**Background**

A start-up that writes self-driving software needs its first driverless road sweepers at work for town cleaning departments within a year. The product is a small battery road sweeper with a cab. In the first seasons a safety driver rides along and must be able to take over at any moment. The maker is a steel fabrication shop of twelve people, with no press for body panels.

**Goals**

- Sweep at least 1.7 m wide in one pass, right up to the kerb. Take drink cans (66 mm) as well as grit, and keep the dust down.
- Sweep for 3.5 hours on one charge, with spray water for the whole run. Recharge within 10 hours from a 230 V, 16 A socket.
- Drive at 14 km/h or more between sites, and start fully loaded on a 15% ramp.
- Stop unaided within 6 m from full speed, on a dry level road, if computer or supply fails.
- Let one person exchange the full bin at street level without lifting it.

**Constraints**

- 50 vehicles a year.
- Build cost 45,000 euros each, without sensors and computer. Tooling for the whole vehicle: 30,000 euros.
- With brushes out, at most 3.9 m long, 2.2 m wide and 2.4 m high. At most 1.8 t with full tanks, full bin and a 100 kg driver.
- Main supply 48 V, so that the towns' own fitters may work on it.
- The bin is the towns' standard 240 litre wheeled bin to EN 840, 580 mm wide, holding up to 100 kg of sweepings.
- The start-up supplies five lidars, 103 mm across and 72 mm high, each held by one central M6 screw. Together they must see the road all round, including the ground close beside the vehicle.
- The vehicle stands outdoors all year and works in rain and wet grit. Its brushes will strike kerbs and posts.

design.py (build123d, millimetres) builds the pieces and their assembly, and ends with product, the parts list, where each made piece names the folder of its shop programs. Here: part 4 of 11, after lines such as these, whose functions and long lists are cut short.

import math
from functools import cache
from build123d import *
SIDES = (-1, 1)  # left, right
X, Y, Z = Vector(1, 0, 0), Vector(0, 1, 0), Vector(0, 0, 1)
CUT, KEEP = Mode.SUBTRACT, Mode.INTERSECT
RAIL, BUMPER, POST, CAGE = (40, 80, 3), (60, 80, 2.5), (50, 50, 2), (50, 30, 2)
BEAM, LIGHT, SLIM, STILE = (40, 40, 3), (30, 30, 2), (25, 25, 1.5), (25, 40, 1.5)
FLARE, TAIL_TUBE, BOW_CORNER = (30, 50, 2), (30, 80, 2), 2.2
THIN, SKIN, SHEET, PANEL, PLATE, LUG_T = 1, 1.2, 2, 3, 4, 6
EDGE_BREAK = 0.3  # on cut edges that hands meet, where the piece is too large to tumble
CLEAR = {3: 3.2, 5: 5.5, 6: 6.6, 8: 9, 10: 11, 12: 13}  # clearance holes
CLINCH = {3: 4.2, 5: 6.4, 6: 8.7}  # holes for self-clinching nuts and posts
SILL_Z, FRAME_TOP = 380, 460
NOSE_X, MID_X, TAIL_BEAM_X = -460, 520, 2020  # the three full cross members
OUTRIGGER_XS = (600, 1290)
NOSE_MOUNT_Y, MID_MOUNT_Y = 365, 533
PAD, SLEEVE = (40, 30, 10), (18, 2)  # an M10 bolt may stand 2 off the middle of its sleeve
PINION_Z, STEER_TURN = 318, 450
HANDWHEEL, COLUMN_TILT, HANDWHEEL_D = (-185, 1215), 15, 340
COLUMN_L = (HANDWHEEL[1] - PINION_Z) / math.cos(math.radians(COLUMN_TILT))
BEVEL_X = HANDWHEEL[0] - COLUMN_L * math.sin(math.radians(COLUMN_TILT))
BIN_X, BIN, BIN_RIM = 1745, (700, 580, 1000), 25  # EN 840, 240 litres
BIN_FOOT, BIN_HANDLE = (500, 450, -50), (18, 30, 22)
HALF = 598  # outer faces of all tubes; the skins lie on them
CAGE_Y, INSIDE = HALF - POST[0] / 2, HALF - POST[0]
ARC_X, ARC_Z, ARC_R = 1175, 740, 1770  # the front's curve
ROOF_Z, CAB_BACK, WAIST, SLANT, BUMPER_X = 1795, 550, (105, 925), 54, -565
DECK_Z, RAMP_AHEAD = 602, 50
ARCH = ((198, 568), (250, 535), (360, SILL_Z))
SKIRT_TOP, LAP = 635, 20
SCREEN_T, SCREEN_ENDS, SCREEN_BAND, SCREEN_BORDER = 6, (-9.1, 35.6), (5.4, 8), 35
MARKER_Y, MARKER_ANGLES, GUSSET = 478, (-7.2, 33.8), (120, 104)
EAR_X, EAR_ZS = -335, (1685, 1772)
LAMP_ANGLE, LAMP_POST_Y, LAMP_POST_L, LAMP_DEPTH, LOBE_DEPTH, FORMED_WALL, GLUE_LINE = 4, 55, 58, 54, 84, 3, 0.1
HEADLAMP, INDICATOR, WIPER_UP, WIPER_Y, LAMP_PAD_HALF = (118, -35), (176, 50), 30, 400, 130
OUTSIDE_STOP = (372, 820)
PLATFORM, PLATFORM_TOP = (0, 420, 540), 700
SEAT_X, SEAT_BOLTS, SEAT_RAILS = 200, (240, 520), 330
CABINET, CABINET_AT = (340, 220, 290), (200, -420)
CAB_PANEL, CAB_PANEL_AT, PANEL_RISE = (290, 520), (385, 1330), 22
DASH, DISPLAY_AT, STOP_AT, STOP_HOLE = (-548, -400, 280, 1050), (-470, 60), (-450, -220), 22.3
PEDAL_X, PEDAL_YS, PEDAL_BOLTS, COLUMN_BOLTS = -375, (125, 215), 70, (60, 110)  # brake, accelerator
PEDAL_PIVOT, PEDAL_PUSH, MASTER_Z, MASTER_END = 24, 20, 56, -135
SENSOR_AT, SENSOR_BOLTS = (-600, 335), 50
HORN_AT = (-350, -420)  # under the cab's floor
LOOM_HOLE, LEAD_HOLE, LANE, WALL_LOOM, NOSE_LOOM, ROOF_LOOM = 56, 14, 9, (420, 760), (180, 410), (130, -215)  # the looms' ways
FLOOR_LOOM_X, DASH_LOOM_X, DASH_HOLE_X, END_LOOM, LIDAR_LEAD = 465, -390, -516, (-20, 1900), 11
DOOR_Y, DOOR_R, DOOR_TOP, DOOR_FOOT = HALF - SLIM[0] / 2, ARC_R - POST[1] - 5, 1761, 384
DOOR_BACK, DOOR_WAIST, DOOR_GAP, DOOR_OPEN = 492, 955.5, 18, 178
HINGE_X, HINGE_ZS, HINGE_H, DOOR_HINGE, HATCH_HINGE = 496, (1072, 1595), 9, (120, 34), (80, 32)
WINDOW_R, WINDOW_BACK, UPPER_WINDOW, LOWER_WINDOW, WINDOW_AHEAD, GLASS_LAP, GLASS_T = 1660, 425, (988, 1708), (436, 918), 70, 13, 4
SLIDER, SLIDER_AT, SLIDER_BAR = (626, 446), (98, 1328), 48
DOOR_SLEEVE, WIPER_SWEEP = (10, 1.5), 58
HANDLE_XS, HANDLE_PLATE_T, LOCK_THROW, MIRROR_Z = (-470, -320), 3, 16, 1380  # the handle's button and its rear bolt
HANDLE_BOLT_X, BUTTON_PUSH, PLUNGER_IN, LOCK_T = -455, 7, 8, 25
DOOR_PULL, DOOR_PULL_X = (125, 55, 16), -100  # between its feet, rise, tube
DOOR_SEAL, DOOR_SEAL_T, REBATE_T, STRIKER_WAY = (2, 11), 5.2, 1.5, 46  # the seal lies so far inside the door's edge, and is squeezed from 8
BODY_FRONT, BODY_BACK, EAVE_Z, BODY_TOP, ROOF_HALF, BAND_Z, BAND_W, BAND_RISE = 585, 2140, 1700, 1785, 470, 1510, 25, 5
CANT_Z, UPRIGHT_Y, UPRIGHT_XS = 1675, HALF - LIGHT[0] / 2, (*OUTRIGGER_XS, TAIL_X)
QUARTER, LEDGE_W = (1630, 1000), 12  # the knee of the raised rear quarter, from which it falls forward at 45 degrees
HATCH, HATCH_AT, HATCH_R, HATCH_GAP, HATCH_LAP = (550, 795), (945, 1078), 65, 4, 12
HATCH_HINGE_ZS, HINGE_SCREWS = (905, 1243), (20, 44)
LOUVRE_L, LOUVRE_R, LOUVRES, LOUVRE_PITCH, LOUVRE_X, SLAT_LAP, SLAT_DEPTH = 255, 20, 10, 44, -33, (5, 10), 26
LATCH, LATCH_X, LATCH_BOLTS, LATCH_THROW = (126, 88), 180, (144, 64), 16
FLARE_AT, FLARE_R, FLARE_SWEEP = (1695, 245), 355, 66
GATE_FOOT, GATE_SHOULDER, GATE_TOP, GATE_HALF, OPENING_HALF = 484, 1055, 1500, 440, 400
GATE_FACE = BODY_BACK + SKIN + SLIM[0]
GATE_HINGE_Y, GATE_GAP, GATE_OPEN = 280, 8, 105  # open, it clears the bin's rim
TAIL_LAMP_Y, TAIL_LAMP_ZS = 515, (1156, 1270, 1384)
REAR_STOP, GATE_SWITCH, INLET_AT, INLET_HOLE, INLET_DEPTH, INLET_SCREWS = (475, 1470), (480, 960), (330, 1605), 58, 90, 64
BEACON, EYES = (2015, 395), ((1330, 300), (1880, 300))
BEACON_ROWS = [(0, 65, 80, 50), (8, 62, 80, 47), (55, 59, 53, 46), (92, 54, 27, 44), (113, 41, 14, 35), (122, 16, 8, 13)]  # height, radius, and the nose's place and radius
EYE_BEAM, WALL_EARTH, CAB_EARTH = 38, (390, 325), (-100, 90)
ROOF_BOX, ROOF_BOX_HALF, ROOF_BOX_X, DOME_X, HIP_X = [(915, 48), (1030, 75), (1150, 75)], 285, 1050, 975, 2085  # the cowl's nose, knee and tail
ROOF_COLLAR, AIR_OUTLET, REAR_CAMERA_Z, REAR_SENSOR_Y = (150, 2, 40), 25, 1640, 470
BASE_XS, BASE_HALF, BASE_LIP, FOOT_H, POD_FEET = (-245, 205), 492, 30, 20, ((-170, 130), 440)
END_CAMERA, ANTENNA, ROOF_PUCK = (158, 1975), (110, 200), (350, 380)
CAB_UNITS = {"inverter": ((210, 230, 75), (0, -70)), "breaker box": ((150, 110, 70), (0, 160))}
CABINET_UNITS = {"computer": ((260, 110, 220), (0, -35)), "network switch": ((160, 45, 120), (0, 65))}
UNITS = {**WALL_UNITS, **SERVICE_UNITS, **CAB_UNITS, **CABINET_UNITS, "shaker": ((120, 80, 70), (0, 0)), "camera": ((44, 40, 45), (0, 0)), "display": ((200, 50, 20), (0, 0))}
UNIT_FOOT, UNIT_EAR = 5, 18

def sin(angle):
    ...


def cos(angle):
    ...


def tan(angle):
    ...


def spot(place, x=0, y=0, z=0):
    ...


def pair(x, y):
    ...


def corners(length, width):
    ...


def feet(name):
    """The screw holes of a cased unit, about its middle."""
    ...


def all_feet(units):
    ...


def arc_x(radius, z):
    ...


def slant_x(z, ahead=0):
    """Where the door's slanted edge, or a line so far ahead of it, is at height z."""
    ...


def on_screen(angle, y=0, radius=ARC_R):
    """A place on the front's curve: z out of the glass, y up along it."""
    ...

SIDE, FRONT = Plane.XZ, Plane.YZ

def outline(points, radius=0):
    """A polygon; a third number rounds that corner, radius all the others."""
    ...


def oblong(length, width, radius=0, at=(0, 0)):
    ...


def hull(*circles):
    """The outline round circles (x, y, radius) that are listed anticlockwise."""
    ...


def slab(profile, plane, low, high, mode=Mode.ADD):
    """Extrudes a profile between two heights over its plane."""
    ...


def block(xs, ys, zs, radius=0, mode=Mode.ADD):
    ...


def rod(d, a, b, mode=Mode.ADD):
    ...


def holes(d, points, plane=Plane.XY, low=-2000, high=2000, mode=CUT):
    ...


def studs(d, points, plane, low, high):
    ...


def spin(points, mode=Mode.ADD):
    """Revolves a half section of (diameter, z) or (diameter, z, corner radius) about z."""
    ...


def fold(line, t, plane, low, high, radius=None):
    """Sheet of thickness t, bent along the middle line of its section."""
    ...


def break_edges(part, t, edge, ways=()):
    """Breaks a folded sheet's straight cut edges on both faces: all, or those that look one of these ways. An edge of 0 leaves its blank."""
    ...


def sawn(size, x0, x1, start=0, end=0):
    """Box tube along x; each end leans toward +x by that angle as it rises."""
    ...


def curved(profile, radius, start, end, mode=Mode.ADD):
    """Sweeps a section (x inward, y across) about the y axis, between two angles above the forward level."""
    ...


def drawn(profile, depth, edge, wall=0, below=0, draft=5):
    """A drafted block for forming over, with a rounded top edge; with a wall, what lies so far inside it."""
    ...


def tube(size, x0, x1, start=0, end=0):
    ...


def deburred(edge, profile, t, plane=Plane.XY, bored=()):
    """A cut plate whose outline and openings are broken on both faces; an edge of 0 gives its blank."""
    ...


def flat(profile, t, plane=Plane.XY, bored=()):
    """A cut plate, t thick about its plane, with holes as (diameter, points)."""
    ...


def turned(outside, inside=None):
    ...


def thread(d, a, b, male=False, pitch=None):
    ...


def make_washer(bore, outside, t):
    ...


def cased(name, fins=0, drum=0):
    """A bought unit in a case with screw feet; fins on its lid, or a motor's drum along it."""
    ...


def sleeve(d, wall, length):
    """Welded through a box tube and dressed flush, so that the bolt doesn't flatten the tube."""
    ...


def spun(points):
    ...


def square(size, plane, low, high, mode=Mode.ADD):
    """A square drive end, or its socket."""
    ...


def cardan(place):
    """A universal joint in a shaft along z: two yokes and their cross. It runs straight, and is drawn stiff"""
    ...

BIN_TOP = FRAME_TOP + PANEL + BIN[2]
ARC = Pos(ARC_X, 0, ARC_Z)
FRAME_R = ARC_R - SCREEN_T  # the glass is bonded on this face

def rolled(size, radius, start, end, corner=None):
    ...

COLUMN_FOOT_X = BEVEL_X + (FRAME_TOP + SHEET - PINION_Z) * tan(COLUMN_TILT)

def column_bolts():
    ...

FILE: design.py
def pedal_bolts():
    """The brake's stand across, the accelerator's in line."""
    return [(PEDAL_X, PEDAL_YS[0] + s * PEDAL_BOLTS / 2) for s in SIDES] + [(PEDAL_X + s * PEDAL_BOLTS / 2, PEDAL_YS[1]) for s in SIDES]


def make_cab_floor():
    low, high = FRAME_TOP + SHEET / 2, DECK_Z - SHEET / 2
    with BuildPart() as part:
        fold([(BUMPER_X + 15, low), (slant_x(low, RAMP_AHEAD), low), (slant_x(high, RAMP_AHEAD), high), (CAB_BACK, high)], SHEET, SIDE, -INSIDE, INSIDE)
        holes(CLEAR[10], [(NOSE_X, s * NOSE_MOUNT_Y) for s in SIDES])
        holes(CLEAR[8], column_bolts() + pedal_bolts() + [HORN_AT])
        holes(LOOM_HOLE, [(COLUMN_FOOT_X, 0), (DASH_LOOM_X, -NOSE_LOOM[0])] + [(FLOOR_LOOM_X, s * WALL_LOOM[0]) for s in SIDES])
    return part.part


def make_cab_wall(edge=EDGE_BREAK):
    return deburred(edge, outline([(-HALF + 4, FRAME_TOP + 4), (HALF - 4, FRAME_TOP + 4), (HALF - 4, ROOF_Z - 4), (-HALF + 4, ROOF_Z - 4)]), THIN, FRONT, [(LOOM_HOLE, pair(*WALL_LOOM))])


def pod_feet():
    return [(x, s * POD_FEET[1]) for x in POD_FEET[0] for s in SIDES]


def make_cab_roof(edge=EDGE_BREAK):
    front = arc_x(ARC_R, ROOF_Z) + 2
    return deburred(edge, oblong(CAB_BACK - 4 - front, 2 * HALF - 8, 4, ((CAB_BACK - 4 + front) / 2, 0)), SKIN, bored=[(CLEAR[8], pod_feet() + [(ROOF_PUCK[0], s * ROOF_PUCK[1]) for s in SIDES]), (LOOM_HOLE, [ROOF_LOOM])])


@cache
def make_cab_quarter(edge=EDGE_BREAK):
    top, low = WAIST[1] - 4, SKIRT_TOP - LAP
    return deburred(edge, outline([(slant_x(low, -4), low), (CAB_BACK - 2, low), (CAB_BACK - 2, top), (slant_x(top, -4), top)]), SKIN, SIDE, [(STOP_HOLE, [OUTSIDE_STOP])])


@cache
def make_cab_sill(edge=EDGE_BREAK):
    crown, low = ARCH[0][1], SKIRT_TOP - LAP
    return deburred(edge, outline([(slant_x(crown, -4), crown), (*ARCH[0], 60), (*ARCH[1], 60), ARCH[2], (CAB_BACK - 2, SILL_Z), (CAB_BACK - 2, low), (slant_x(low, -4), low)]), SKIN, SIDE)


def screen_window(half, start, end, radius, across=0):
    """The cutter for an opening in the curved front, with round corners."""
    with BuildPart() as part:
        curved(oblong(40, 2 * half, at=(0, across)), ARC_R, start, end)
        fillet([e for e in part.edges().filter_by(GeomType.LINE) if abs(e.tangent_at(0).Y) < 0.1], radius)
    return part.part


def screen_hole(d, angle, y, up=0):
    place = ARC.inverse() * on_screen(angle, y) * Pos(0, up)
    rod(d, spot(place, z=-20), spot(place, z=10), CUT)


@cache
def make_screen_side_strip():
    """The windscreen's bonding flange along a pillar."""
    with BuildPart() as part:
        curved(oblong(SHEET, SCREEN_BORDER), FRAME_R - SHEET / 2, *SCREEN_ENDS)
    return part.part


@cache
def make_screen_cross_strip():
    return flat(oblong(2 * (INSIDE - SCREEN_BORDER), SCREEN_BORDER), SHEET)


def make_screen_band():
    """Carries the dash, and on its pad the lamps and the wiper."""
    with BuildPart() as part:
        curved(oblong(SHEET, 2 * (INSIDE - SCREEN_BORDER)), FRAME_R - SHEET / 2, LAMP_ANGLE - 2, SCREEN_BAND[1])
        for s in SIDES:
            add(screen_window(INSIDE / 2, 0, SCREEN_BAND[0], 20, s * (LAMP_PAD_HALF + INSIDE / 2)), mode=CUT)
            screen_hole(CLEAR[6], LAMP_ANGLE, s * LAMP_POST_Y)
            screen_hole(16, LAMP_ANGLE, s * 100)
        screen_hole(20, LAMP_ANGLE, 0, WIPER_UP)
    return part.part


def make_windscreen():
    reach = math.degrees((GUSSET[1] / 2 + 3) / ARC_R)
    with BuildPart() as part:
        curved(oblong(SCREEN_T, 2 * INSIDE - 6), ARC_R - SCREEN_T / 2, SCREEN_ENDS[0] + 0.1, SCREEN_ENDS[1] - 0.05)
        for s in SIDES:
            add(screen_window(GUSSET[0] + 3, SCREEN_ENDS[0] - 5, MARKER_ANGLES[0] + reach, 40, s * INSIDE), mode=CUT)
            add(screen_window(GUSSET[0] + 3, MARKER_ANGLES[1] - reach, SCREEN_ENDS[1] + 5, 40, s * INSIDE), mode=CUT)
        add(screen_window(120, LAMP_ANGLE - 0.8, LAMP_ANGLE + 1.7, 15), mode=CUT)
    return part.part


@cache
def make_marker_plate():
    """x points to the pillar, y to the glass."""
    outer, half = INSIDE - MARKER_Y, GUSSET[1] / 2
    return flat(outline([(outer - GUSSET[0], -half), (outer, -half), (outer, half), (outer - GUSSET[0], half, 45)]), LUG_T, bored=[(CLEAR[8], [(0, 0)])])


EAR_HALF = POST[0] / 2 - 4


@cache
def make_mirror_seat():
    """The upright seat for a road mirror at the head of each pillar."""
    low, high = EAR_ZS
    return flat(oblong(2 * EAR_HALF, high - low, at=(0, (low + high) / 2)), SHEET, FRONT, [(CLEAR[6], [(0, low + k * (high - low) / 4) for k in (1, 2, 3)])])


@cache
def make_mirror_cheek():
    low, high = EAR_ZS
    with BuildPart() as part:
        slab(oblong(90, high - low, at=(EAR_X + SHEET / 2 + 45, (low + high) / 2)), SIDE, -SHEET / 2, SHEET / 2)
        holes(2 * ARC_R, [(ARC_X, ARC_Z)], SIDE)
    return part.part


def round_lamp(d, height):
    """Surface lamp with a hollow M8 stud for its leads."""
    with BuildPart() as part:
        spin([(0, -20), (8, -20), (8, 0), (d, 0), (d, 0.45 * height), (d - 8, 0.5 * height), (d - 12, 0.85 * height, 6), (0.3 * d, height), (0, height)])
        holes(5, [(0, 0)], high=4)
    return part.part


STUD = [thread(8, (0, 0, 0), (0, 0, -20), True)]


@cache
def make_amber_lamp():
    return round_lamp(70, 24)


@cache
def make_headlamp():
    return round_lamp(90, 22)


@cache
def make_tail_lamp():
    return round_lamp(95, 30)


def lamp_housing_body(wall=0, below=0):
    """A low middle for the wiper, and a raised lobe for each pair of lamps."""
    (hx, hy), (ix, iy) = HEADLAMP, INDICATOR
    with BuildPart() as part:
        add(drawn(hull((-hx, hy, 66), (hx, hy, 66), (ix, iy, 54), (-ix, iy, 54)), LAMP_DEPTH, 8, wall, below))
        for s in SIDES:
            add(drawn(hull((s * hx, hy, 61), (s * ix, iy, 49)), LOBE_DEPTH, 6, wall, below))
    return part.part


def make_lamp_housing():
    with BuildPart() as part:
        add(lamp_housing_body())
        add(lamp_housing_body(FORMED_WALL, 2), mode=CUT)
        holes(CLEAR[8], [(s * x, y) for s in SIDES for x, y in (HEADLAMP, INDICATOR)])
        holes(CLEAR[6], [(s * LAMP_POST_Y, 0) for s in SIDES])
        holes(20, [(0, WIPER_UP)])
    return part.part


def make_wiper_motor():
    """z = 0 lies on the back of the screen band."""
    with BuildPart() as part:
        studs(16, [(s * LAMP_POST_Y, 0) for s in SIDES], Plane.XY, -8, 0)
        block((-70, 70), (-25, 60), (-50, -6), 15)
        rod(56, (0, -15, -40), (0, -125, -40))
        rod(16, (0, WIPER_UP, -6), (0, WIPER_UP, 76))
        holes(12.1, [(0, WIPER_UP)], low=-40)
        holes(6, [(s * LAMP_POST_Y, 0) for s in SIDES], low=-16)
    return part.part


def make_wiper_spindle():
    with BuildPart() as part:
        rod(12, (0, 0, -39.9), (0, 0, 78))
        square(8.2, Plane.XY, 78, 87.5)
        rod(8, (0, 0, 87.5), (0, 0, 98))
    return part.part


def make_wiper_arm():
    """Parked upright beside the right pillar; about the centre of the front's curve."""
    # The sprung hinge that keeps the blade on the curved glass is drawn stiff
    hub = ARC.inverse() * on_screen(LAMP_ANGLE, 0, FRAME_R - SHEET) * Pos(0, WIPER_UP)
    at = lambda angle, y, lift: (ARC.inverse() * on_screen(angle, y, ARC_R + lift)).position
    with BuildPart() as part:
        rod(26, spot(hub, z=78), spot(hub, z=98))
        for side in (-7, 7):
            knee = at(9.5 + side / 30, 130 - side, 62)
            rod(8, spot(hub, side, 0, 90), knee)
            with Locations(knee):
                Sphere(5)
            rod(7, knee, at(18 + side / 30, WIPER_Y, 22))
        curved(oblong(14, 8, at=(0, WIPER_Y)), ARC_R + 7.2, 8.5, 27.5)
        curved(oblong(20, 13, at=(0, WIPER_Y)), ARC_R + 20, 16.5, 19.5)
        rod(19, spot(hub, z=88), spot(hub, z=110), CUT)
        square(8.2, Plane(hub), 70, 90, CUT)
    return part.part


def cabinet_bolts():
    return [(CABINET_AT[0] + s * (CABINET[0] / 2 + 16), CABINET_AT[1]) for s in SIDES]


def platform_screws():
    return [(CABINET_AT[0] + x, CABINET_AT[1] + y) for x, y in all_feet(CABINET_UNITS)] + cabinet_bolts()


def seat_bolts():
    return [(SEAT_X + x, y) for x, y in corners(*SEAT_BOLTS)]


def make_seat_box():
    front, rear, half = PLATFORM
    top = PLATFORM_TOP - PANEL / 2
    with BuildPart() as part:
        fold([(front - 20, DECK_Z), (front - 20, top), (rear, top), (rear, DECK_Z)], PANEL, SIDE, -half, half)
        holes(CLINCH[6], platform_screws())
        holes(CLEAR[10], seat_bolts())
        holes(170, [(SEAT_X, y) for y in (-100, 100, 400)])
    return part.part


def cushion(place, length, width, height, radius):
    with BuildPart() as pad:
        Box(length, width, height)
        fillet(pad.edges(), radius)
    add(place * pad.part)


def make_seat():
    back = Pos(170, 0, 150) * Rot(0, 9, 0)
    with BuildPart() as part:
        for s in SIDES:
            slab(oblong(36, SEAT_BOLTS[1] + 36, 4, (s * SEAT_BOLTS[0] / 2, 0)), Plane.XY, 0, 6)
            slab(oblong(300, 30, at=(0, s * SEAT_RAILS / 2)), Plane.XY, 6, 90)
            cushion(Pos(-45, s * 195, 160), 400, 84, 110, 38)
            cushion(back * Pos(-22, s * 190, 225), 130, 84, 400, 38)
            rod(12, spot(back, 0, s * 60, 500), spot(back, 0, s * 60, 680))
        cushion(Pos(-30, 0, 125), 470, 450, 120, 45)
        cushion(back * Pos(0, 0, 265), 110, 430, 540, 50)
        cushion(back * Pos(-10, 0, 700), 110, 260, 170, 48)
        holes(CLEAR[10], corners(*SEAT_BOLTS), high=10)
    return part.part


def make_computer_cover():
    """A hat over the computer; its sides are open for air and leads."""
    half, top = CABINET[0] / 2, CABINET[2]
    with BuildPart() as part:
        fold([(-half - 28, SHEET / 2), (-half, SHEET / 2), (-half, top), (half, top), (half, SHEET / 2), (half + 28, SHEET / 2)], SHEET, SIDE, -CABINET[1] / 2, CABINET[1] / 2)
        holes(CLEAR[6], [(x - CABINET_AT[0], 0) for x, _ in cabinet_bolts()], high=10)
        holes(LOOM_HOLE, [(0, WALL_LOOM[1] - PLATFORM_TOP)], FRONT, 0)
        with BuildSketch(Plane.XY.offset(top - 5)):
            with GridLocations(26, 1, 10, 1):
                SlotOverall(140, 8, rotation=90)
        extrude(amount=10, mode=CUT)
    return part.part


def stand_off_panel(size, screws):
    """Its face is z = 0; two folded edges hold it off the wall."""
    edge = (size[1] - SHEET) / 2
    with BuildPart() as part:
        fold([(-edge, -PANEL_RISE), (-edge, -SHEET / 2), (edge, -SHEET / 2), (edge, -PANEL_RISE)], SHEET, FRONT, -size[0] / 2, size[0] / 2)
        for d, points in screws:
            holes(d, points)
    return part.part


@cache
def make_cab_panel():
    return stand_off_panel(CAB_PANEL, [(CLINCH[6], all_feet(CAB_UNITS) + [CAB_EARTH])])


BRACKET_FEET = [p for p in feet("inverter") if p[1] > 0]


def make_extinguisher():
    with BuildPart() as part:
        slab(oblong(UNITS["inverter"][0][0] + 2 * UNIT_EAR, 30, 4, (0, 100)), Plane.XY, 0, UNIT_FOOT)
        slab(oblong(40, 300, 4), Plane.XY, 0, 12)
        rod(108, (0, -170, 62), (0, 110, 62))
        with Locations((0, 110, 62)):
            Sphere(53.9)
        rod(30, (0, 150, 62), (0, 205, 62))
        block((-70, 15), (195, 207), (52, 72))
        holes(CLEAR[6], BRACKET_FEET)
    return part.part


def dash_screws():
    return [(DISPLAY_AT[0] + y, DISPLAY_AT[1] + x) for x, y in feet("display")]


def make_dash():
    """Welded along its front edge to the screen band."""
    _, rear, half, top = DASH
    root = on_screen(sum(SCREEN_BAND) / 2 + 0.6, 0, FRAME_R - SHEET) * Pos(0, 0, -0.02)
    knee = spot(root, z=-30)
    with BuildPart() as part:
        fold([(root.position.X, root.position.Z), (knee.X, knee.Z), (knee.X + 10, top - PANEL / 2), (rear, top - PANEL / 2), (rear, top - 90)], PANEL, SIDE, -half, half, PANEL)
        holes(CLINCH[6], dash_screws(), low=top - 10)
        holes(STOP_HOLE, [STOP_AT], low=top - 10)
        holes(12, [(DASH_HOLE_X, DISPLAY_AT[1])], low=top - 10)
    return part.part


def make_display():
    with BuildPart() as part:
        add(cased("display"))
        slab(outline([(-16, 15), (14, 15), (22, 78, 3), (6, 80, 3)]), FRONT, -95, 95)
    return part.part


@cache
def make_stop_button():
    return spun([(0, -47), (20, -47), (20, -13), (22, -13), (22, 0), (29.5, 0), (29.5, 11), (20, 11), (20, 20), (40, 24), (40, 39, 8), (0, 39)])


@cache
def make_stop_button_nut():
    return make_washer(22, 29, 6)


@cache
def make_pedal():
    with BuildPart() as part:
        slab(oblong(PEDAL_BOLTS + 28, 60, 6), Plane.XY, 0, 6)
        block((-16, 16), (-24, 24), (6, 62), 5)
        slab(outline([(-6, 50), (14, 50), (10, 66), (-85, 160, 4), (-95, 150, 4)]), SIDE, -32, 32)
        holes(CLEAR[8], [(s * PEDAL_BOLTS / 2, 0) for s in SIDES], high=10)
    return part.part


def make_master_cylinder():
    """The brake pedal's bracket, with its tandem cylinder and reservoir ahead of it."""
    with BuildPart() as part:
        slab(oblong(60, PEDAL_BOLTS + 28, 6), Plane.XY, 0, 6)
        block((-45, 18), (-16, 16), (6, MASTER_Z + 16), 5)
        rod(30, (-40, 0, MASTER_Z), (MASTER_END, 0, MASTER_Z))
        block((MASTER_END + 10, MASTER_END + 60), (-18, 18), (MASTER_Z + 10, MASTER_Z + 50), 8)
        lean = (MASTER_Z + 20 - PEDAL_PIVOT) * tan(PEDAL_PUSH) + 10 / cos(PEDAL_PUSH)
        slab(outline([(-12, 10), (10.1, 10), (10.1, MASTER_Z + 20), (-lean, MASTER_Z + 20), (-12, PEDAL_PIVOT)]), SIDE, -5.1, 5.1, CUT)
        rod(10, (0, -10, PEDAL_PIVOT), (0, 10, PEDAL_PIVOT))
        holes(CLEAR[8], [(0, s * PEDAL_BOLTS / 2) for s in SIDES], high=10)
    return part.part


def make_brake_pedal():
    """About its pivot; the push rod and the return spring lie inside the bracket."""
    with BuildPart() as part:
        slab(hull((0, 0, 10), (0, 150, 10)), SIDE, -5, 5)
        slab(outline([(10, 125), (20, 128, 3), (2, 180, 3), (-8, 177)]), SIDE, -35, 35)
        holes(10.1, [(0, 0)], SIDE)
    return part.part


def make_steering_column():
    """About the bevel box's centre, as it stands on the floor."""
    axis, floor = Rot(0, COLUMN_TILT, 0), FRAME_TOP + SHEET - PINION_Z
    bolts = [(x - BEVEL_X, y) for x, y in column_bolts()]
    with BuildPart() as part:
        for d, low, high in ((56, 150, 760), (130, 400, 480), (84, 700, 860)):
            rod(d, spot(axis, z=low), spot(axis, z=high))
        rod(84, spot(axis, -60, -20, 440), spot(axis, -60, -200, 440))
        rod(12, spot(axis, 0, -40, 820), spot(axis, 10, -150, 840))
        slab(oblong(110, 70, 8, (-40, 0)), Plane(axis), 500, 660)
        block((-200, 200), (-200, 200), (0, floor), mode=CUT)
        slab(oblong(COLUMN_BOLTS[0] + 60, COLUMN_BOLTS[1] + 30, 8, (COLUMN_FOOT_X + 10 - BEVEL_X, 0)), Plane.XY, floor, floor + 6)
        rod(20.2, spot(axis), spot(axis, z=900), CUT)
        holes(CLEAR[8], bolts, low=floor, high=floor + 6)
    return part.part


def make_column_shaft():
    with BuildPart() as part:
        rod(20, (0, 0, 62), (0, 0, COLUMN_L - 60))
        cardan(Pos(0, 0, 98))
        square(14, Plane.XY, 38, COLUMN_L - 36.5)
        rod(12, (0, 0, COLUMN_L - 40), (0, 0, COLUMN_L - 18))
    return part.part


def make_steering_wheel():
    radius = HANDWHEEL_D / 2 - 14
    with BuildPart() as part:
        with BuildSketch():
            with PolarLocations(radius / 2 + 5, 3, 60):
                Rectangle(radius - 10, 28)
        extrude(amount=6, both=True)
        Torus(radius, 14)
        spin([(0, -60), (60, -60), (96, -6), (96, 12, 6), (0, 12)])
        holes(40, [(0, 0)], low=-36)
        square(14, Plane.XY, -70, 0, CUT)
    return part.part


@cache
def make_sensor_bracket():
    x, z = SENSOR_AT
    with BuildPart() as part:
        fold([(x + 50, SILL_Z - PANEL / 2), (x + PANEL / 2, SILL_Z - PANEL / 2), (x + PANEL / 2, z - 32)], PANEL, SIDE, -45, 45)
        holes(CLEAR[6], [(s * SENSOR_BOLTS / 2, z) for s in SIDES], FRONT)
        holes(16, [(0, z)], FRONT)
    return part.part


@cache
def make_bumper_sensor():
    with BuildPart() as part:
        slab(oblong(84, 70, 8), Plane.XY, 0, 55)
        slab(oblong(74, 58, 12), Plane.XY, 55, 85)
        holes(6, [(s * SENSOR_BOLTS / 2, 0) for s in SIDES], high=14)
    return part.part


# ---------------------------------------------------------------- doors
DOOR_INNER_R = DOOR_R - SLIM[1]
DOOR_ANGLES = [math.degrees(math.asin((z - ARC_Z) / DOOR_R)) for z in (DOOR_FOOT, DOOR_TOP)]
DOOR_BAR_END = DOOR_BACK - STILE[1]
MIRROR = (arc_x(DOOR_R - SLIM[1] / 2, MIRROR_Z), MIRROR_Z)
HANDLE_HOLES = [(x, DOOR_WAIST) for x in (*HANDLE_XS, HANDLE_BOLT_X)]  # for the plunger and the two bolts


def bar_start(z):
    """Where a level bar at z meets the door's bow, and the lean of that cut."""
    low, high = (arc_x(DOOR_INNER_R, z + k * SLIM[1] / 2) for k in SIDES)
    return (low + high) / 2, math.degrees(math.atan((high - low) / SLIM[1]))


@cache
def make_door_bow():
    with BuildPart() as part:
        add(rolled(SLIM, DOOR_R - SLIM[1] / 2, *DOOR_ANGLES, BOW_CORNER))
        holes(DOOR_SLEEVE[0], [(MIRROR[0] - ARC_X, MIRROR_Z - ARC_Z)], SIDE)
    return part.part


@cache
def make_door_top_bar():
    return tube(SLIM, arc_x(DOOR_R, DOOR_TOP) + SLIM[1] / 2 / tan(DOOR_ANGLES[1]), DOOR_BAR_END, DOOR_ANGLES[1] - 90)


@cache
def make_door_waist_bar():
    x, lean = bar_start(DOOR_WAIST)
    with BuildPart() as part:
        sawn(SLIM, x, DOOR_BAR_END, lean)
        holes(DOOR_SLEEVE[0], [(x, 0) for x, _ in HANDLE_HOLES], SIDE)
    return part.part


@cache
def make_door_sleeve():
    return sleeve(*DOOR_SLEEVE, SLIM[0])


@cache
def make_door_foot_bar():
    z = DOOR_FOOT + SLIM[1] / 2
    x, lean = bar_start(z)
    return tube(SLIM, x, slant_x(z, DOOR_GAP), lean, 90 - SLANT)


@cache
def make_door_slant_bar():
    return tube(SLIM, 0, (DOOR_WAIST - DOOR_FOOT - 1.5 * SLIM[1]) / sin(SLANT), SLANT - 90, SLANT - 90)


@cache
def make_door_stile():
    return tube(STILE, DOOR_WAIST - SLIM[1] / 2, DOOR_TOP)


def door_shape(radius, points, corner=0):
    """A polygon whose front is the door's curve; points run from its foot round the back to its head."""
    with BuildSketch() as sketch:
        add(outline([(-700, points[0][1]), *points, (-700, points[-1][1])]))
        with Locations((ARC_X, ARC_Z)):
            Circle(radius, mode=KEEP)
        if corner:
            fillet(sketch.vertices(), corner)
    return sketch.sketch


def upper_window(more=0):
    low, high = UPPER_WINDOW
    return door_shape(WINDOW_R + more, [(WINDOW_BACK + more, low - more), (WINDOW_BACK + more, high + more)], 25)


def lower_window(more=0):
    return door_shape(WINDOW_R + more, [(slant_x(z, WINDOW_AHEAD - more), z) for z in (LOWER_WINDOW[0] - more, LOWER_WINDOW[1] + more)], 15)


@cache
def make_door_face(edge=EDGE_BREAK):
    foot, back = DOOR_FOOT - 2, DOOR_BAR_END + 6
    with BuildSketch() as sheet:
        add(door_shape(DOOR_R + 1, [(slant_x(foot), foot), WAIST, (back, WAIST[1]), (back, DOOR_TOP)]))
        add([upper_window(), lower_window()], mode=CUT)
    return deburred(edge, sheet.sketch, SHEET, SIDE, [(CLEAR[6], [*HANDLE_HOLES, MIRROR])])


@cache
def make_handle_plate():
    return flat(door_shape(DOOR_R, [(-530, 882), (-270, 922, 34), (-270, 1004, 34), (-500, 1046)]), HANDLE_PLATE_T, SIDE, [(CLEAR[6], HANDLE_HOLES)])


def door_ring(outside):
    """From that outline in to the seal's inner edge, but for the striker's place."""
    with BuildSketch() as sketch:
        add(outside)
        add([door_edge(DOOR_SEAL[1]), oblong(100, STRIKER_WAY, at=(arc_x(DOOR_R, DOOR_WAIST), DOOR_WAIST - 1))], mode=CUT)
    return sketch.sketch


def door_edge(inset):
    foot, waist, back = DOOR_FOOT + inset, DOOR_WAIST - SLIM[1] / 2 + inset, DOOR_BACK - inset
    return door_shape(DOOR_R - inset, [*[(slant_x(z, DOOR_GAP + inset), z) for z in (foot, waist)], (back, waist), (back, DOOR_TOP - inset)])


@cache
def make_door_rebate():
    """Welded all round the door's opening; the door presses its seal on it."""
    waist, back = WAIST[1] + CAGE[1] / 2, CAB_BACK - POST[0]
    opening = door_shape(ARC_R - POST[1], [*[(slant_x(z, CAGE[1] / 2), z) for z in (DOOR_FOOT, waist)], (back, waist), (back, ROOF_Z - CAGE[1])])
    return flat(door_ring(opening), REBATE_T, SIDE)


@cache
def make_door_seal():
    """Drawn as it is squeezed, also round the head of the mirror's screw."""
    return flat(door_ring(door_edge(DOOR_SEAL[0])), DOOR_SEAL_T, SIDE, [(11, [MIRROR])])


REBATE_Y, THRESHOLD_Z = HALF - SLIM[0] - DOOR_SEAL_T - REBATE_T, DOOR_FOOT + DOOR_SEAL[1] - PANEL


@cache
def make_threshold():
    """Shuts the gap between the sill and the rebate."""
    front, rear = arc_x(ARC_R - POST[1], THRESHOLD_Z) + 1, slant_x(THRESHOLD_Z, CAGE[1] / 2) - 1
    return flat(oblong(rear - front, REBATE_Y - INSIDE, at=((front + rear) / 2, 0)), REBATE_T)


@cache
def make_door_glass():
    with BuildPart() as part:
        with BuildSketch(SIDE):
            add(upper_window(GLASS_LAP))
            add(oblong(SLIDER[0] - 30, SLIDER[1] - 30, 20, SLIDER_AT), mode=CUT)
        extrude(amount=GLASS_T / 2, both=True)
    return part.part


@cache
def make_kerb_glass():
    return flat(lower_window(GLASS_LAP), GLASS_T, SIDE)


PANE = (SLIDER[0] / 2 - SLIDER_BAR + 18, SLIDER[1] - 2 * SLIDER_BAR + 12)
PANE_X = SLIDER[0] / 4 - SLIDER_BAR / 2 - 3


@cache
def make_window_frame():
    """z = 0 lies on the door glass; each pane has its own groove."""
    light, room = [v - 2 * SLIDER_BAR for v in SLIDER], [v + 3 for v in PANE]
    with BuildPart() as part:
        slab(oblong(*SLIDER, 25), Plane.XY, 0, 6)
        slab(oblong(SLIDER[0] - 34, SLIDER[1] - 34, 20), Plane.XY, -20, 0)
        slab(oblong(*light, 15), Plane.XY, -20, 6, CUT)
        slab(oblong(26, light[1] + 4), Plane.XY, 0, 6)
        slab(oblong(*room, at=(-PANE_X, 0)), Plane.XY, -7.5, -0.5, CUT)
        block((light[0] / 2 - 30, light[0] / 2 + 10), (-32, 32), (-30, -16), 6)  # the catch
        slab(oblong(room[0] + 2 * PANE_X, room[1]), Plane.XY, -15.2, -10.8, CUT)
    return part.part


@cache
def make_window_pane():
    return flat(oblong(*PANE), GLASS_T)


@cache
def make_window_seal():
    """The channel that the fixed pane is bedded in."""
    with BuildPart() as part:
        slab(oblong(*[v + 3 for v in PANE]), Plane.XY, -3.5, 3.5)
        slab(oblong(*PANE), Plane.XY, -GLASS_T / 2, GLASS_T / 2, CUT)
        slab(oblong(*[v - 12 for v in PANE]), Plane.XY, -4, 4, CUT)
    return part.part

def hinge_leaf(size, side, screws=False):
    """The mounting face is z = 0 and the pin lies along y; the fixed leaf (side 1) has the outer knuckles and the pin."""
    length, width = size
    third = length / 6
    with BuildPart() as part:
        block((0, side * width), (-length / 2, length / 2), (0, 5 + 3 * screws), 2)
        rod(16, (0, -length / 2, HINGE_H), (0, length / 2, HINGE_H))
        for low, high in ([(-third - 0.1, third + 0.1)] if side > 0 else [(-length, -third), (third, length)]):
            block((-9, 9), (low, high), (0, 20), mode=CUT)
        rod(8 if side > 0 else 8.1, (0, -length / 2, HINGE_H), (0, length / 2, HINGE_H), Mode.ADD if side > 0 else CUT)
        if screws:
            holes(5, hinge_screws(side), high=7.6)
        else:
            holes(7, [(side * (width + 8) / 2, k * length / 3) for k in (-1, 0, 1)])  # for plug welds
    return part.part


def hinge_screws(side):
    return [(side * HINGE_SCREWS[0], s * HINGE_SCREWS[1] / 2) for s in SIDES]


@cache
def make_door_hinge_leaf():
    return hinge_leaf(DOOR_HINGE, 1)


@cache
def make_door_hinge_flap():
    return hinge_leaf(DOOR_HINGE, -1)


HANDLE_HALF = (HANDLE_XS[1] - HANDLE_XS[0]) / 2
LOCK_BOLTS = [(x - sum(HANDLE_XS) / 2, 0) for x in (HANDLE_BOLT_X, HANDLE_XS[1])]
DOOR_T = SLIM[0] + SHEET + HANDLE_PLATE_T
LOCK_TIP = arc_x(ARC_R - POST[1], DOOR_WAIST) + 4 - sum(HANDLE_XS) / 2


@cache
def make_door_handle():
    with BuildPart() as part:
        slab(outline([(-96, 0), (-92, 34, 10), (88, 30, 14), (96, 0), (58, 0), (54, 19, 6), (-50, 20, 6), (-54, 0)]), SIDE, -14, 14)
        holes(22.2, [(-HANDLE_HALF, 0)], low=26 - BUTTON_PUSH)
        holes(5.1, [(-HANDLE_HALF, 0)])
        holes(6, LOCK_BOLTS, high=16)
    return part.part


@cache
def make_door_pull():
    """A bow on the inside of the waist bar; it leans up, along y."""
    half, rise, d = DOOR_PULL[0] / 2, *DOOR_PULL[1:]
    with BuildPart() as part:
        with BuildLine() as bow:
            FilletPolyline((-half, 0, 0), (-half, 0, 24), (-half, rise, 36), (half, rise, 36), (half, 0, 24), (half, 0, 0), radius=d)
        with BuildSketch(), Locations((-half, 0)):
            Circle(d / 2)
        sweep(path=bow.line)
    return part.part


@cache
def make_door_button():
    """Its plunger runs through the door to the lock's trip lever, which draws the bolt."""
    tip = -DOOR_T - PLUNGER_IN
    return turned([(4, tip), (5, tip + 0.5), (5, 26), (22, 26), (22, 40), (20, 41)])


@cache
def make_door_lock():
    """z = 0 lies on the inside of the waist bar; z points into the cab."""
    with BuildPart() as part:
        block((LOCK_TIP + 18, HANDLE_HALF + 16), (-32, 32), (0, LOCK_T), 5)
        block((LOCK_TIP + 25.9, LOCK_TIP + 34.1 + LOCK_THROW), (-4.1, 4.1), (20, LOCK_T), mode=CUT)
        holes(7, [(-HANDLE_HALF, 0)], high=PLUNGER_IN + BUTTON_PUSH)
        block((LOCK_TIP, LOCK_TIP + 36 + LOCK_THROW), (-8.1, 8.1), (6.9, 21.1), mode=CUT)
        holes(CLEAR[6], LOCK_BOLTS)
    return part.part


@cache
def make_lock_bolt():
    with BuildPart() as part:
        slab(outline([(LOCK_TIP, 7), (LOCK_TIP + 36, 7), (LOCK_TIP + 36, 21), (LOCK_TIP + 12, 21), (LOCK_TIP, 10)]), SIDE, -8, 8)
        block((LOCK_TIP + 26, LOCK_TIP + 34), (-4, 4), (20, LOCK_T + 1))
        block((LOCK_TIP + 26, LOCK_TIP + 34), (-16, 16), (LOCK_T + 1, LOCK_T + 22), 3)  # the finger grip that opens it from inside
    return part.part


@cache
def make_striker():
    return flat(outline([(-20, 0), (20, 0), (20, 16, 4), (-20, 16, 4)]), LUG_T)


@cache
def make_door_mirror():
    """Folded back along the door."""
    with BuildPart() as part:
        rod(30, (0, 0, 0), (0, 0, 34))
        rod(14, (0, 0, 26), (70, 0, 26))
        cushion(Pos(95, 0, 28), 80, 52, 20, 9)
        holes(6, [(0, 0)], high=14)
    return part.part


# ---------------------------------------------------------------- rear body
FLOOR_Z = FRAME_TOP + PAD[2]
ROOF_SIDE = HALF + SKIN + BAND_RISE  # the roof band's inner face
HATCH_HINGE_X = HATCH_AT[0] - (HATCH[0] + HATCH_GAP) / 2


@cache
def make_body_upright():
    return tube(LIGHT, FLOOR_Z, CANT_Z - LIGHT[1] / 2)


@cache
def make_cant_rail():
    return tube(LIGHT, BODY_FRONT, BODY_BACK)


@cache
def make_body_bottom_rail():
    return tube(LIGHT, OUTRIGGER_XS[0] + LIGHT[0] / 2, OUTRIGGER_XS[1] - LIGHT[0] / 2)


@cache
def make_roof_bow():
    return tube(LIGHT, LIGHT[0] - HALF, HALF - LIGHT[0])


def hinge_holes(side, x=0, z=0):
    return [(HATCH_HINGE_X - u - x, at + v - z) for at in HATCH_HINGE_ZS for u, v in hinge_screws(side)]


@cache
def make_body_side(edge=EDGE_BREAK):
    with BuildSketch() as sheet:
        add(outline([(BODY_FRONT, SKIRT_TOP), (BODY_BACK, SKIRT_TOP), (BODY_BACK, CANT_Z), (BODY_FRONT, CANT_Z)]))
        add(oblong(HATCH[0] + 2 * HATCH_GAP, HATCH[1] + 2 * HATCH_GAP, HATCH_R + HATCH_GAP, HATCH_AT), mode=CUT)
    return deburred(edge, sheet.sketch, SKIN, SIDE, [(CLEAR[5], hinge_holes(1))])


@cache
def make_body_sill(edge=EDGE_BREAK):
    with BuildSketch() as sheet:
        add(outline([(BODY_FRONT, SILL_Z), (BODY_BACK, SILL_Z, 10), (BODY_BACK, SKIRT_TOP), (BODY_FRONT, SKIRT_TOP)]))
        with Locations(FLARE_AT):
            Circle(FLARE_R - 18, mode=CUT)
    return deburred(edge, sheet.sketch, SKIN, SIDE)


@cache
def make_arch_flare():
    return rolled(FLARE, FLARE_R, 90 - FLARE_SWEEP, 90 + FLARE_SWEEP)


def quarter_outline(inset=0):
    """The raised field over the rear wheel."""
    x, top = QUARTER[0] + inset * tan(22.5), QUARTER[1] - inset
    low, back = SKIRT_TOP + inset, BODY_BACK - inset
    return outline([(x - top + low, low), (back, low), (back, top), (x, top)], 3)


@cache
def make_quarter_ledge():
    with BuildPart() as part:
        for inset, mode in ((0, Mode.ADD), (LEDGE_W, CUT)):
            slab(quarter_outline(inset), SIDE, -LUG_T / 2, LUG_T / 2, mode)
    return part.part


@cache
def make_quarter_panel(edge=EDGE_BREAK):
    return deburred(edge, quarter_outline(), THIN, SIDE)


@cache
def make_band_strip():
    with BuildPart() as part:
        block((BODY_FRONT, BODY_BACK), (-BAND_RISE / 2, BAND_RISE / 2), (-BAND_W / 2, BAND_W / 2))
    return part.part


ROOF_SLOPE = math.degrees(math.atan((BODY_TOP - EAVE_Z) / (ROOF_SIDE - ROOF_HALF)))
DOME = Pos(DOME_X, (ROOF_SIDE + ROOF_HALF) / 2, (BODY_TOP + EAVE_Z) / 2) * Rot(-ROOF_SLOPE, 0, 0) * Pos(0, 0, SKIN)


def roof_line(low, out):
    """The roof's section, so far outside its inner face."""
    half = [(ROOF_SIDE + out, low), (ROOF_SIDE + out, EAVE_Z + out * tan((90 - ROOF_SLOPE) / 2)), (ROOF_HALF + out * tan(ROOF_SLOPE / 2), BODY_TOP + out)]
    return half + [(-y, z) for y, z in half[::-1]]


def make_body_roof(edge=EDGE_BREAK):
    """Its tail is cut back for the hip."""
    ridge, eave = HIP_X + SKIN, GATE_FACE + SKIN
    span = (ROOF_SIDE - ROOF_HALF) / cos(ROOF_SLOPE) / 2 - 2
    with BuildPart() as part:
        fold(roof_line(BAND_Z, SKIN / 2), SKIN, FRONT, BODY_FRONT - THIN, eave)
        block((ridge, eave + 1), (-ROOF_HALF - 1, ROOF_HALF + 1), (EAVE_Z, BODY_TOP + 5), mode=CUT)
        for s in SIDES:
            slope = Pos(0, s * DOME.position.Y, DOME.position.Z) * Rot(-s * ROOF_SLOPE, 0, 0)
            slab(outline([(ridge, -s * (span + 5)), (eave, -s * (span + 5)), (eave, s * span), (ridge, -s * span)][::s]), Plane(slope), -5, 5, CUT)
        break_edges(part, SKIN, edge)
        holes(CLEAR[8], [(BEACON[0], s * BEACON[1]) for s in SIDES])
        holes(CLEAR[10], [(x, s * y) for x, y in EYES for s in SIDES])
        holes(CLEAR[8], [(0, 0)], Plane(DOME), -10, 10)
        holes(ROOF_COLLAR[0] - 2 * ROOF_COLLAR[1], [(ROOF_BOX_X, 0)])
    return part.part


def make_body_front_wall(edge=EDGE_BREAK):
    half = [(HALF - 4, FLOOR_Z + 40), (HALF - 4, BAND_Z + 5), (ROOF_SIDE, BAND_Z + 5), (ROOF_SIDE, EAVE_Z, 2), (ROOF_HALF, BODY_TOP, 2)]
    return deburred(edge, outline(half + [(-y, *rest) for y, *rest in half[::-1]]), THIN, FRONT, [(LOOM_HOLE, pair(*WALL_LOOM))])


def make_rear_gable(edge=EDGE_BREAK):
    """Upright over the tailgate, then hipped forward to the flat of the roof."""
    foot, knee, ridge = GATE_TOP + GATE_GAP, Vector(GATE_FACE + SKIN / 2, 0, EAVE_Z - 1), Vector(HIP_X, 0, BODY_TOP - 0.5)
    run = ridge - knee
    with BuildPart() as part:
        fold([(knee.X, foot), (knee.X, knee.Z), (ridge.X, ridge.Z)], SKIN, SIDE, -ROOF_SIDE, ROOF_SIDE)
        for s in SIDES:
            mitre = [(1, ROOF_SIDE + 1), (1, ROOF_SIDE - 0.5), (run.length, ROOF_HALF), (run.length + 1, ROOF_SIDE + 1)]
            slab(outline([(u, s * y) for u, y in mitre][::s]), Plane(knee, run, Y.cross(run)), -5, 5, CUT)
            block((GATE_FACE - 1, GATE_FACE + 2 * SKIN), (s * (HALF - 4), s * (ROOF_SIDE + 1)), (foot, BAND_Z + 5), mode=CUT)
        break_edges(part, SKIN, edge)
        holes(CLEAR[8], [(0, REAR_CAMERA_Z)], FRONT, high=2 * GATE_FACE)
        holes(INLET_HOLE, [INLET_AT], FRONT, high=2 * GATE_FACE)
        holes(CLINCH[5], [(INLET_AT[0] + y, INLET_AT[1] + z) for y, z in inlet_screws()], FRONT, high=2 * GATE_FACE)
    return part.part


def make_gate_header():
    return tube(SLIM, -HALF, HALF)


@cache
def make_corner_panel(edge=EDGE_BREAK):
    half, top = (HALF - OPENING_HALF) / 2 - 4, GATE_TOP + GATE_GAP + 50
    return deburred(edge, oblong(2 * half, top - FLOOR_Z, at=((HALF + OPENING_HALF) / 2, (top + FLOOR_Z) / 2)), SKIN, FRONT,
                    [(CLEAR[8], [(TAIL_LAMP_Y, z) for z in TAIL_LAMP_ZS] + [GATE_SWITCH]), (STOP_HOLE, [REAR_STOP])])


def make_roof_collar():
    """Stands round the air outlet, under the cowl, and keeps the roof's water out."""
    return sleeve(*ROOF_COLLAR)


def stud_sensor(d, height):
    with BuildPart() as part:
        spin([(0, -20), (8, -20), (8, 0), (d, 0), (d - 4, height, 3), (0, height)])
        holes(5, [(0, 0)], high=4)
    return part.part


def make_rear_camera():
    return stud_sensor(32, 16)


def make_horn():
    return stud_sensor(90, 32)


def make_fill_sensor():
    return stud_sensor(36, 12)


def make_roof_box():
    """The cowl over the roof's air outlet: its nose is folded down between the two sides, and the air leaves under its tail."""
    ((nose, low), (knee, high), (tail, _)), half, relief = ROOF_BOX, ROOF_BOX_HALF, 2 * THIN
    with BuildPart() as part:
        fold([(-half, 0), (-half, high), (half, high), (half, 0)], THIN, FRONT, knee + relief, tail - relief)
        fold([(nose, 0), *ROOF_BOX, (tail, AIR_OUTLET)], THIN, SIDE, relief - half, half - relief)
        for s in SIDES:
            slab(outline([(nose, 0), (knee + relief, 0), (knee + relief, high - relief), (nose, low)]), SIDE, s * half - THIN / 2, s * half + THIN / 2)
    return part.part


@cache
def make_beacon():
    """A teardrop: upright round its stud, and drawn out to a nose toward -x."""
    foot, *lens = [(z, hull((0, 0, r), (-ahead, 0, nose))) for z, r, ahead, nose in BEACON_ROWS]
    with BuildPart() as part:
        slab(foot[1], Plane.XY, 0, lens[0][0])
        loft([Pos(0, 0, z) * section for z, section in lens])
        rod(8, (0, 0, -20), (0, 0, 0))
        holes(5, [(0, 0)], high=4)
    return part.part


@cache
def make_eye_beam():
    """Two of these arch from cant rail to cant rail under each pair of eyes, with the eyes' pads between them.
    The body is lifted with its tailgate on, before battery and hatches go in, which brings its centre of gravity between the pairs."""
    foot = CANT_Z + LIGHT[1] / 2
    top = [(HALF, foot), (HALF, EAVE_Z + (ROOF_SIDE - HALF) * tan(ROOF_SLOPE)), (ROOF_HALF, BODY_TOP, 2)]
    under = [(ROOF_HALF - 12, BODY_TOP - EYE_BEAM, 60), (HALF - 48, foot)]
    half = under + top
    return flat(outline(half + [(-y, *rest) for y, *rest in half[::-1]]), PANEL, FRONT)


@cache
def make_lifting_eye():
    with BuildPart() as part:
        spin([(0, -17), (10, -17), (10, 0), (25, 0), (25, 5), (14, 12), (0, 12)])
        with Locations((0, 0, 27)):
            Torus(17.5, 5, rotation=(90, 0, 0))
    return part.part


def make_dome_antenna():
    with BuildPart() as part:
        spin([(0, -20), (8, -20), (8, 0), (66, 0), (66, 18), (90, 20), (90, 32), (86, 33), (86, 56, 14), (54, 58), (52, 52), (0, 52)])
        block((-20, 20), (-11, 11), (52, 58), 6)
        holes(5, [(0, 0)], high=4)
    return part.part


def slat_points(s):
    return [(-s * LOUVRE_X, (k - LOUVRES / 2) * LOUVRE_PITCH) for k in range(LOUVRES)]


@cache
def make_hatch(edge=EDGE_BREAK):
    """Up is +y, and the hinges are toward -x; the right hatch is the left one turned over."""
    with BuildSketch() as sheet:
        add(oblong(*HATCH, HATCH_R))
        add([oblong(LOUVRE_L, LOUVRES * LOUVRE_PITCH, LOUVRE_R, (LOUVRE_X, 0)), oblong(*LATCH, at=(LATCH_X, 0))], mode=CUT)
    return deburred(edge, sheet.sketch, SKIN, bored=[(CLEAR[5], hinge_holes(-1, *HATCH_AT) + [(LATCH_X + x, y) for x, y in corners(*LATCH_BOLTS)])])


@cache
def make_louvre_slat():
    """Welded by its lip behind the hatch's window; it rises inward past the next lip, and sheds the rain."""
    side, lip = SLAT_LAP
    with BuildPart() as part:
        fold([(-lip, -THIN / 2), (0, -THIN / 2), (LOUVRE_PITCH - 4, -SLAT_DEPTH)], THIN, FRONT, -LOUVRE_L / 2 - side, LOUVRE_L / 2 + side)
    return part.part


@cache
def make_hatch_stop():
    """Backs the hatch's gap all round, against rain and spray; the latch catches behind it."""
    with BuildPart() as part:
        for out, mode in ((HATCH_GAP + HATCH_LAP, Mode.ADD), (-HATCH_LAP, CUT)):
            slab(oblong(HATCH[0] + 2 * out, HATCH[1] + 2 * out, HATCH_R + out), SIDE, -SHEET / 2, SHEET / 2, mode)
    return part.part


@cache
def make_hatch_hinge_leaf():
    return hinge_leaf(HATCH_HINGE, 1, True)


@cache
def make_hatch_hinge_flap():
    return hinge_leaf(HATCH_HINGE, -1, True)


LATCH_TIP = HATCH[0] / 2 - LATCH_X + 2


@cache
def make_hatch_latch():
    """z = 0 lies on the hatch's outside; the flange is screwed to its inside."""
    with BuildPart() as part:
        slab(oblong(LATCH_BOLTS[0] + 14, LATCH[1] + 12, 6), Plane.XY, -8, -SKIN)
        slab(oblong(LATCH[0] - 1, LATCH[1] - 1, 4), Plane.XY, -24, 4)
        slab(oblong(LATCH[0] - 22, LATCH[1] - 20, 6), Plane.XY, -6, 4, CUT)
        slab(oblong(66, 58, 5, (14, 0)), Plane.XY, -6, 3)
        studs(18, [(18, 0)], Plane.XY, 3, 5)
        block((20 - LATCH_THROW, LATCH[0]), (-8.1, 8.1), (-22.1, -13.9), mode=CUT)
        block((LATCH[0] / 2, LATCH[0]), (-8.1, 8.1), (-22.1, 0), mode=CUT)
        holes(5, corners(*LATCH_BOLTS))
    return part.part


@cache
def make_latch_bolt():
    catch = -SKIN - SHEET - 0.3
    with BuildPart() as part:
        slab(outline([(20, -22), (LATCH_TIP - 12, -22), (LATCH_TIP, -8), (LATCH_TIP, catch), (LATCH_TIP - 12, catch), (LATCH_TIP - 12, -14), (20, -14)]), SIDE, -8, 8)
    return part.part


@cache
def make_gate_foot_bar():
    return tube(SLIM, SLIM[0] - HALF, HALF - SLIM[0])


@cache
def make_gate_edge_bar():
    return tube(SLIM, GATE_FOOT, GATE_SHOULDER)


@cache
def make_gate_stile():
    return tube(SLIM, GATE_SHOULDER, GATE_TOP)


@cache
def make_gate_top_bar():
    return tube(SLIM, SLIM[0] - GATE_HALF, GATE_HALF - SLIM[0])


def make_gate_skin(edge=EDGE_BREAK):
    half = [(HALF - 3, GATE_FOOT + 3), (HALF - 3, GATE_SHOULDER - 3), (GATE_HALF - 3, GATE_SHOULDER - 3), (GATE_HALF - 3, GATE_TOP - 3)]
    return deburred(edge, outline(half + [(-y, z) for y, z in half[::-1]], 4), SKIN, FRONT)


HANDLE_BACK = Vector(BIN_X + BIN[0] / 2 + BIN_HANDLE[0] + BIN_HANDLE[2] / 2, 0, BIN_TOP - BIN_HANDLE[1])
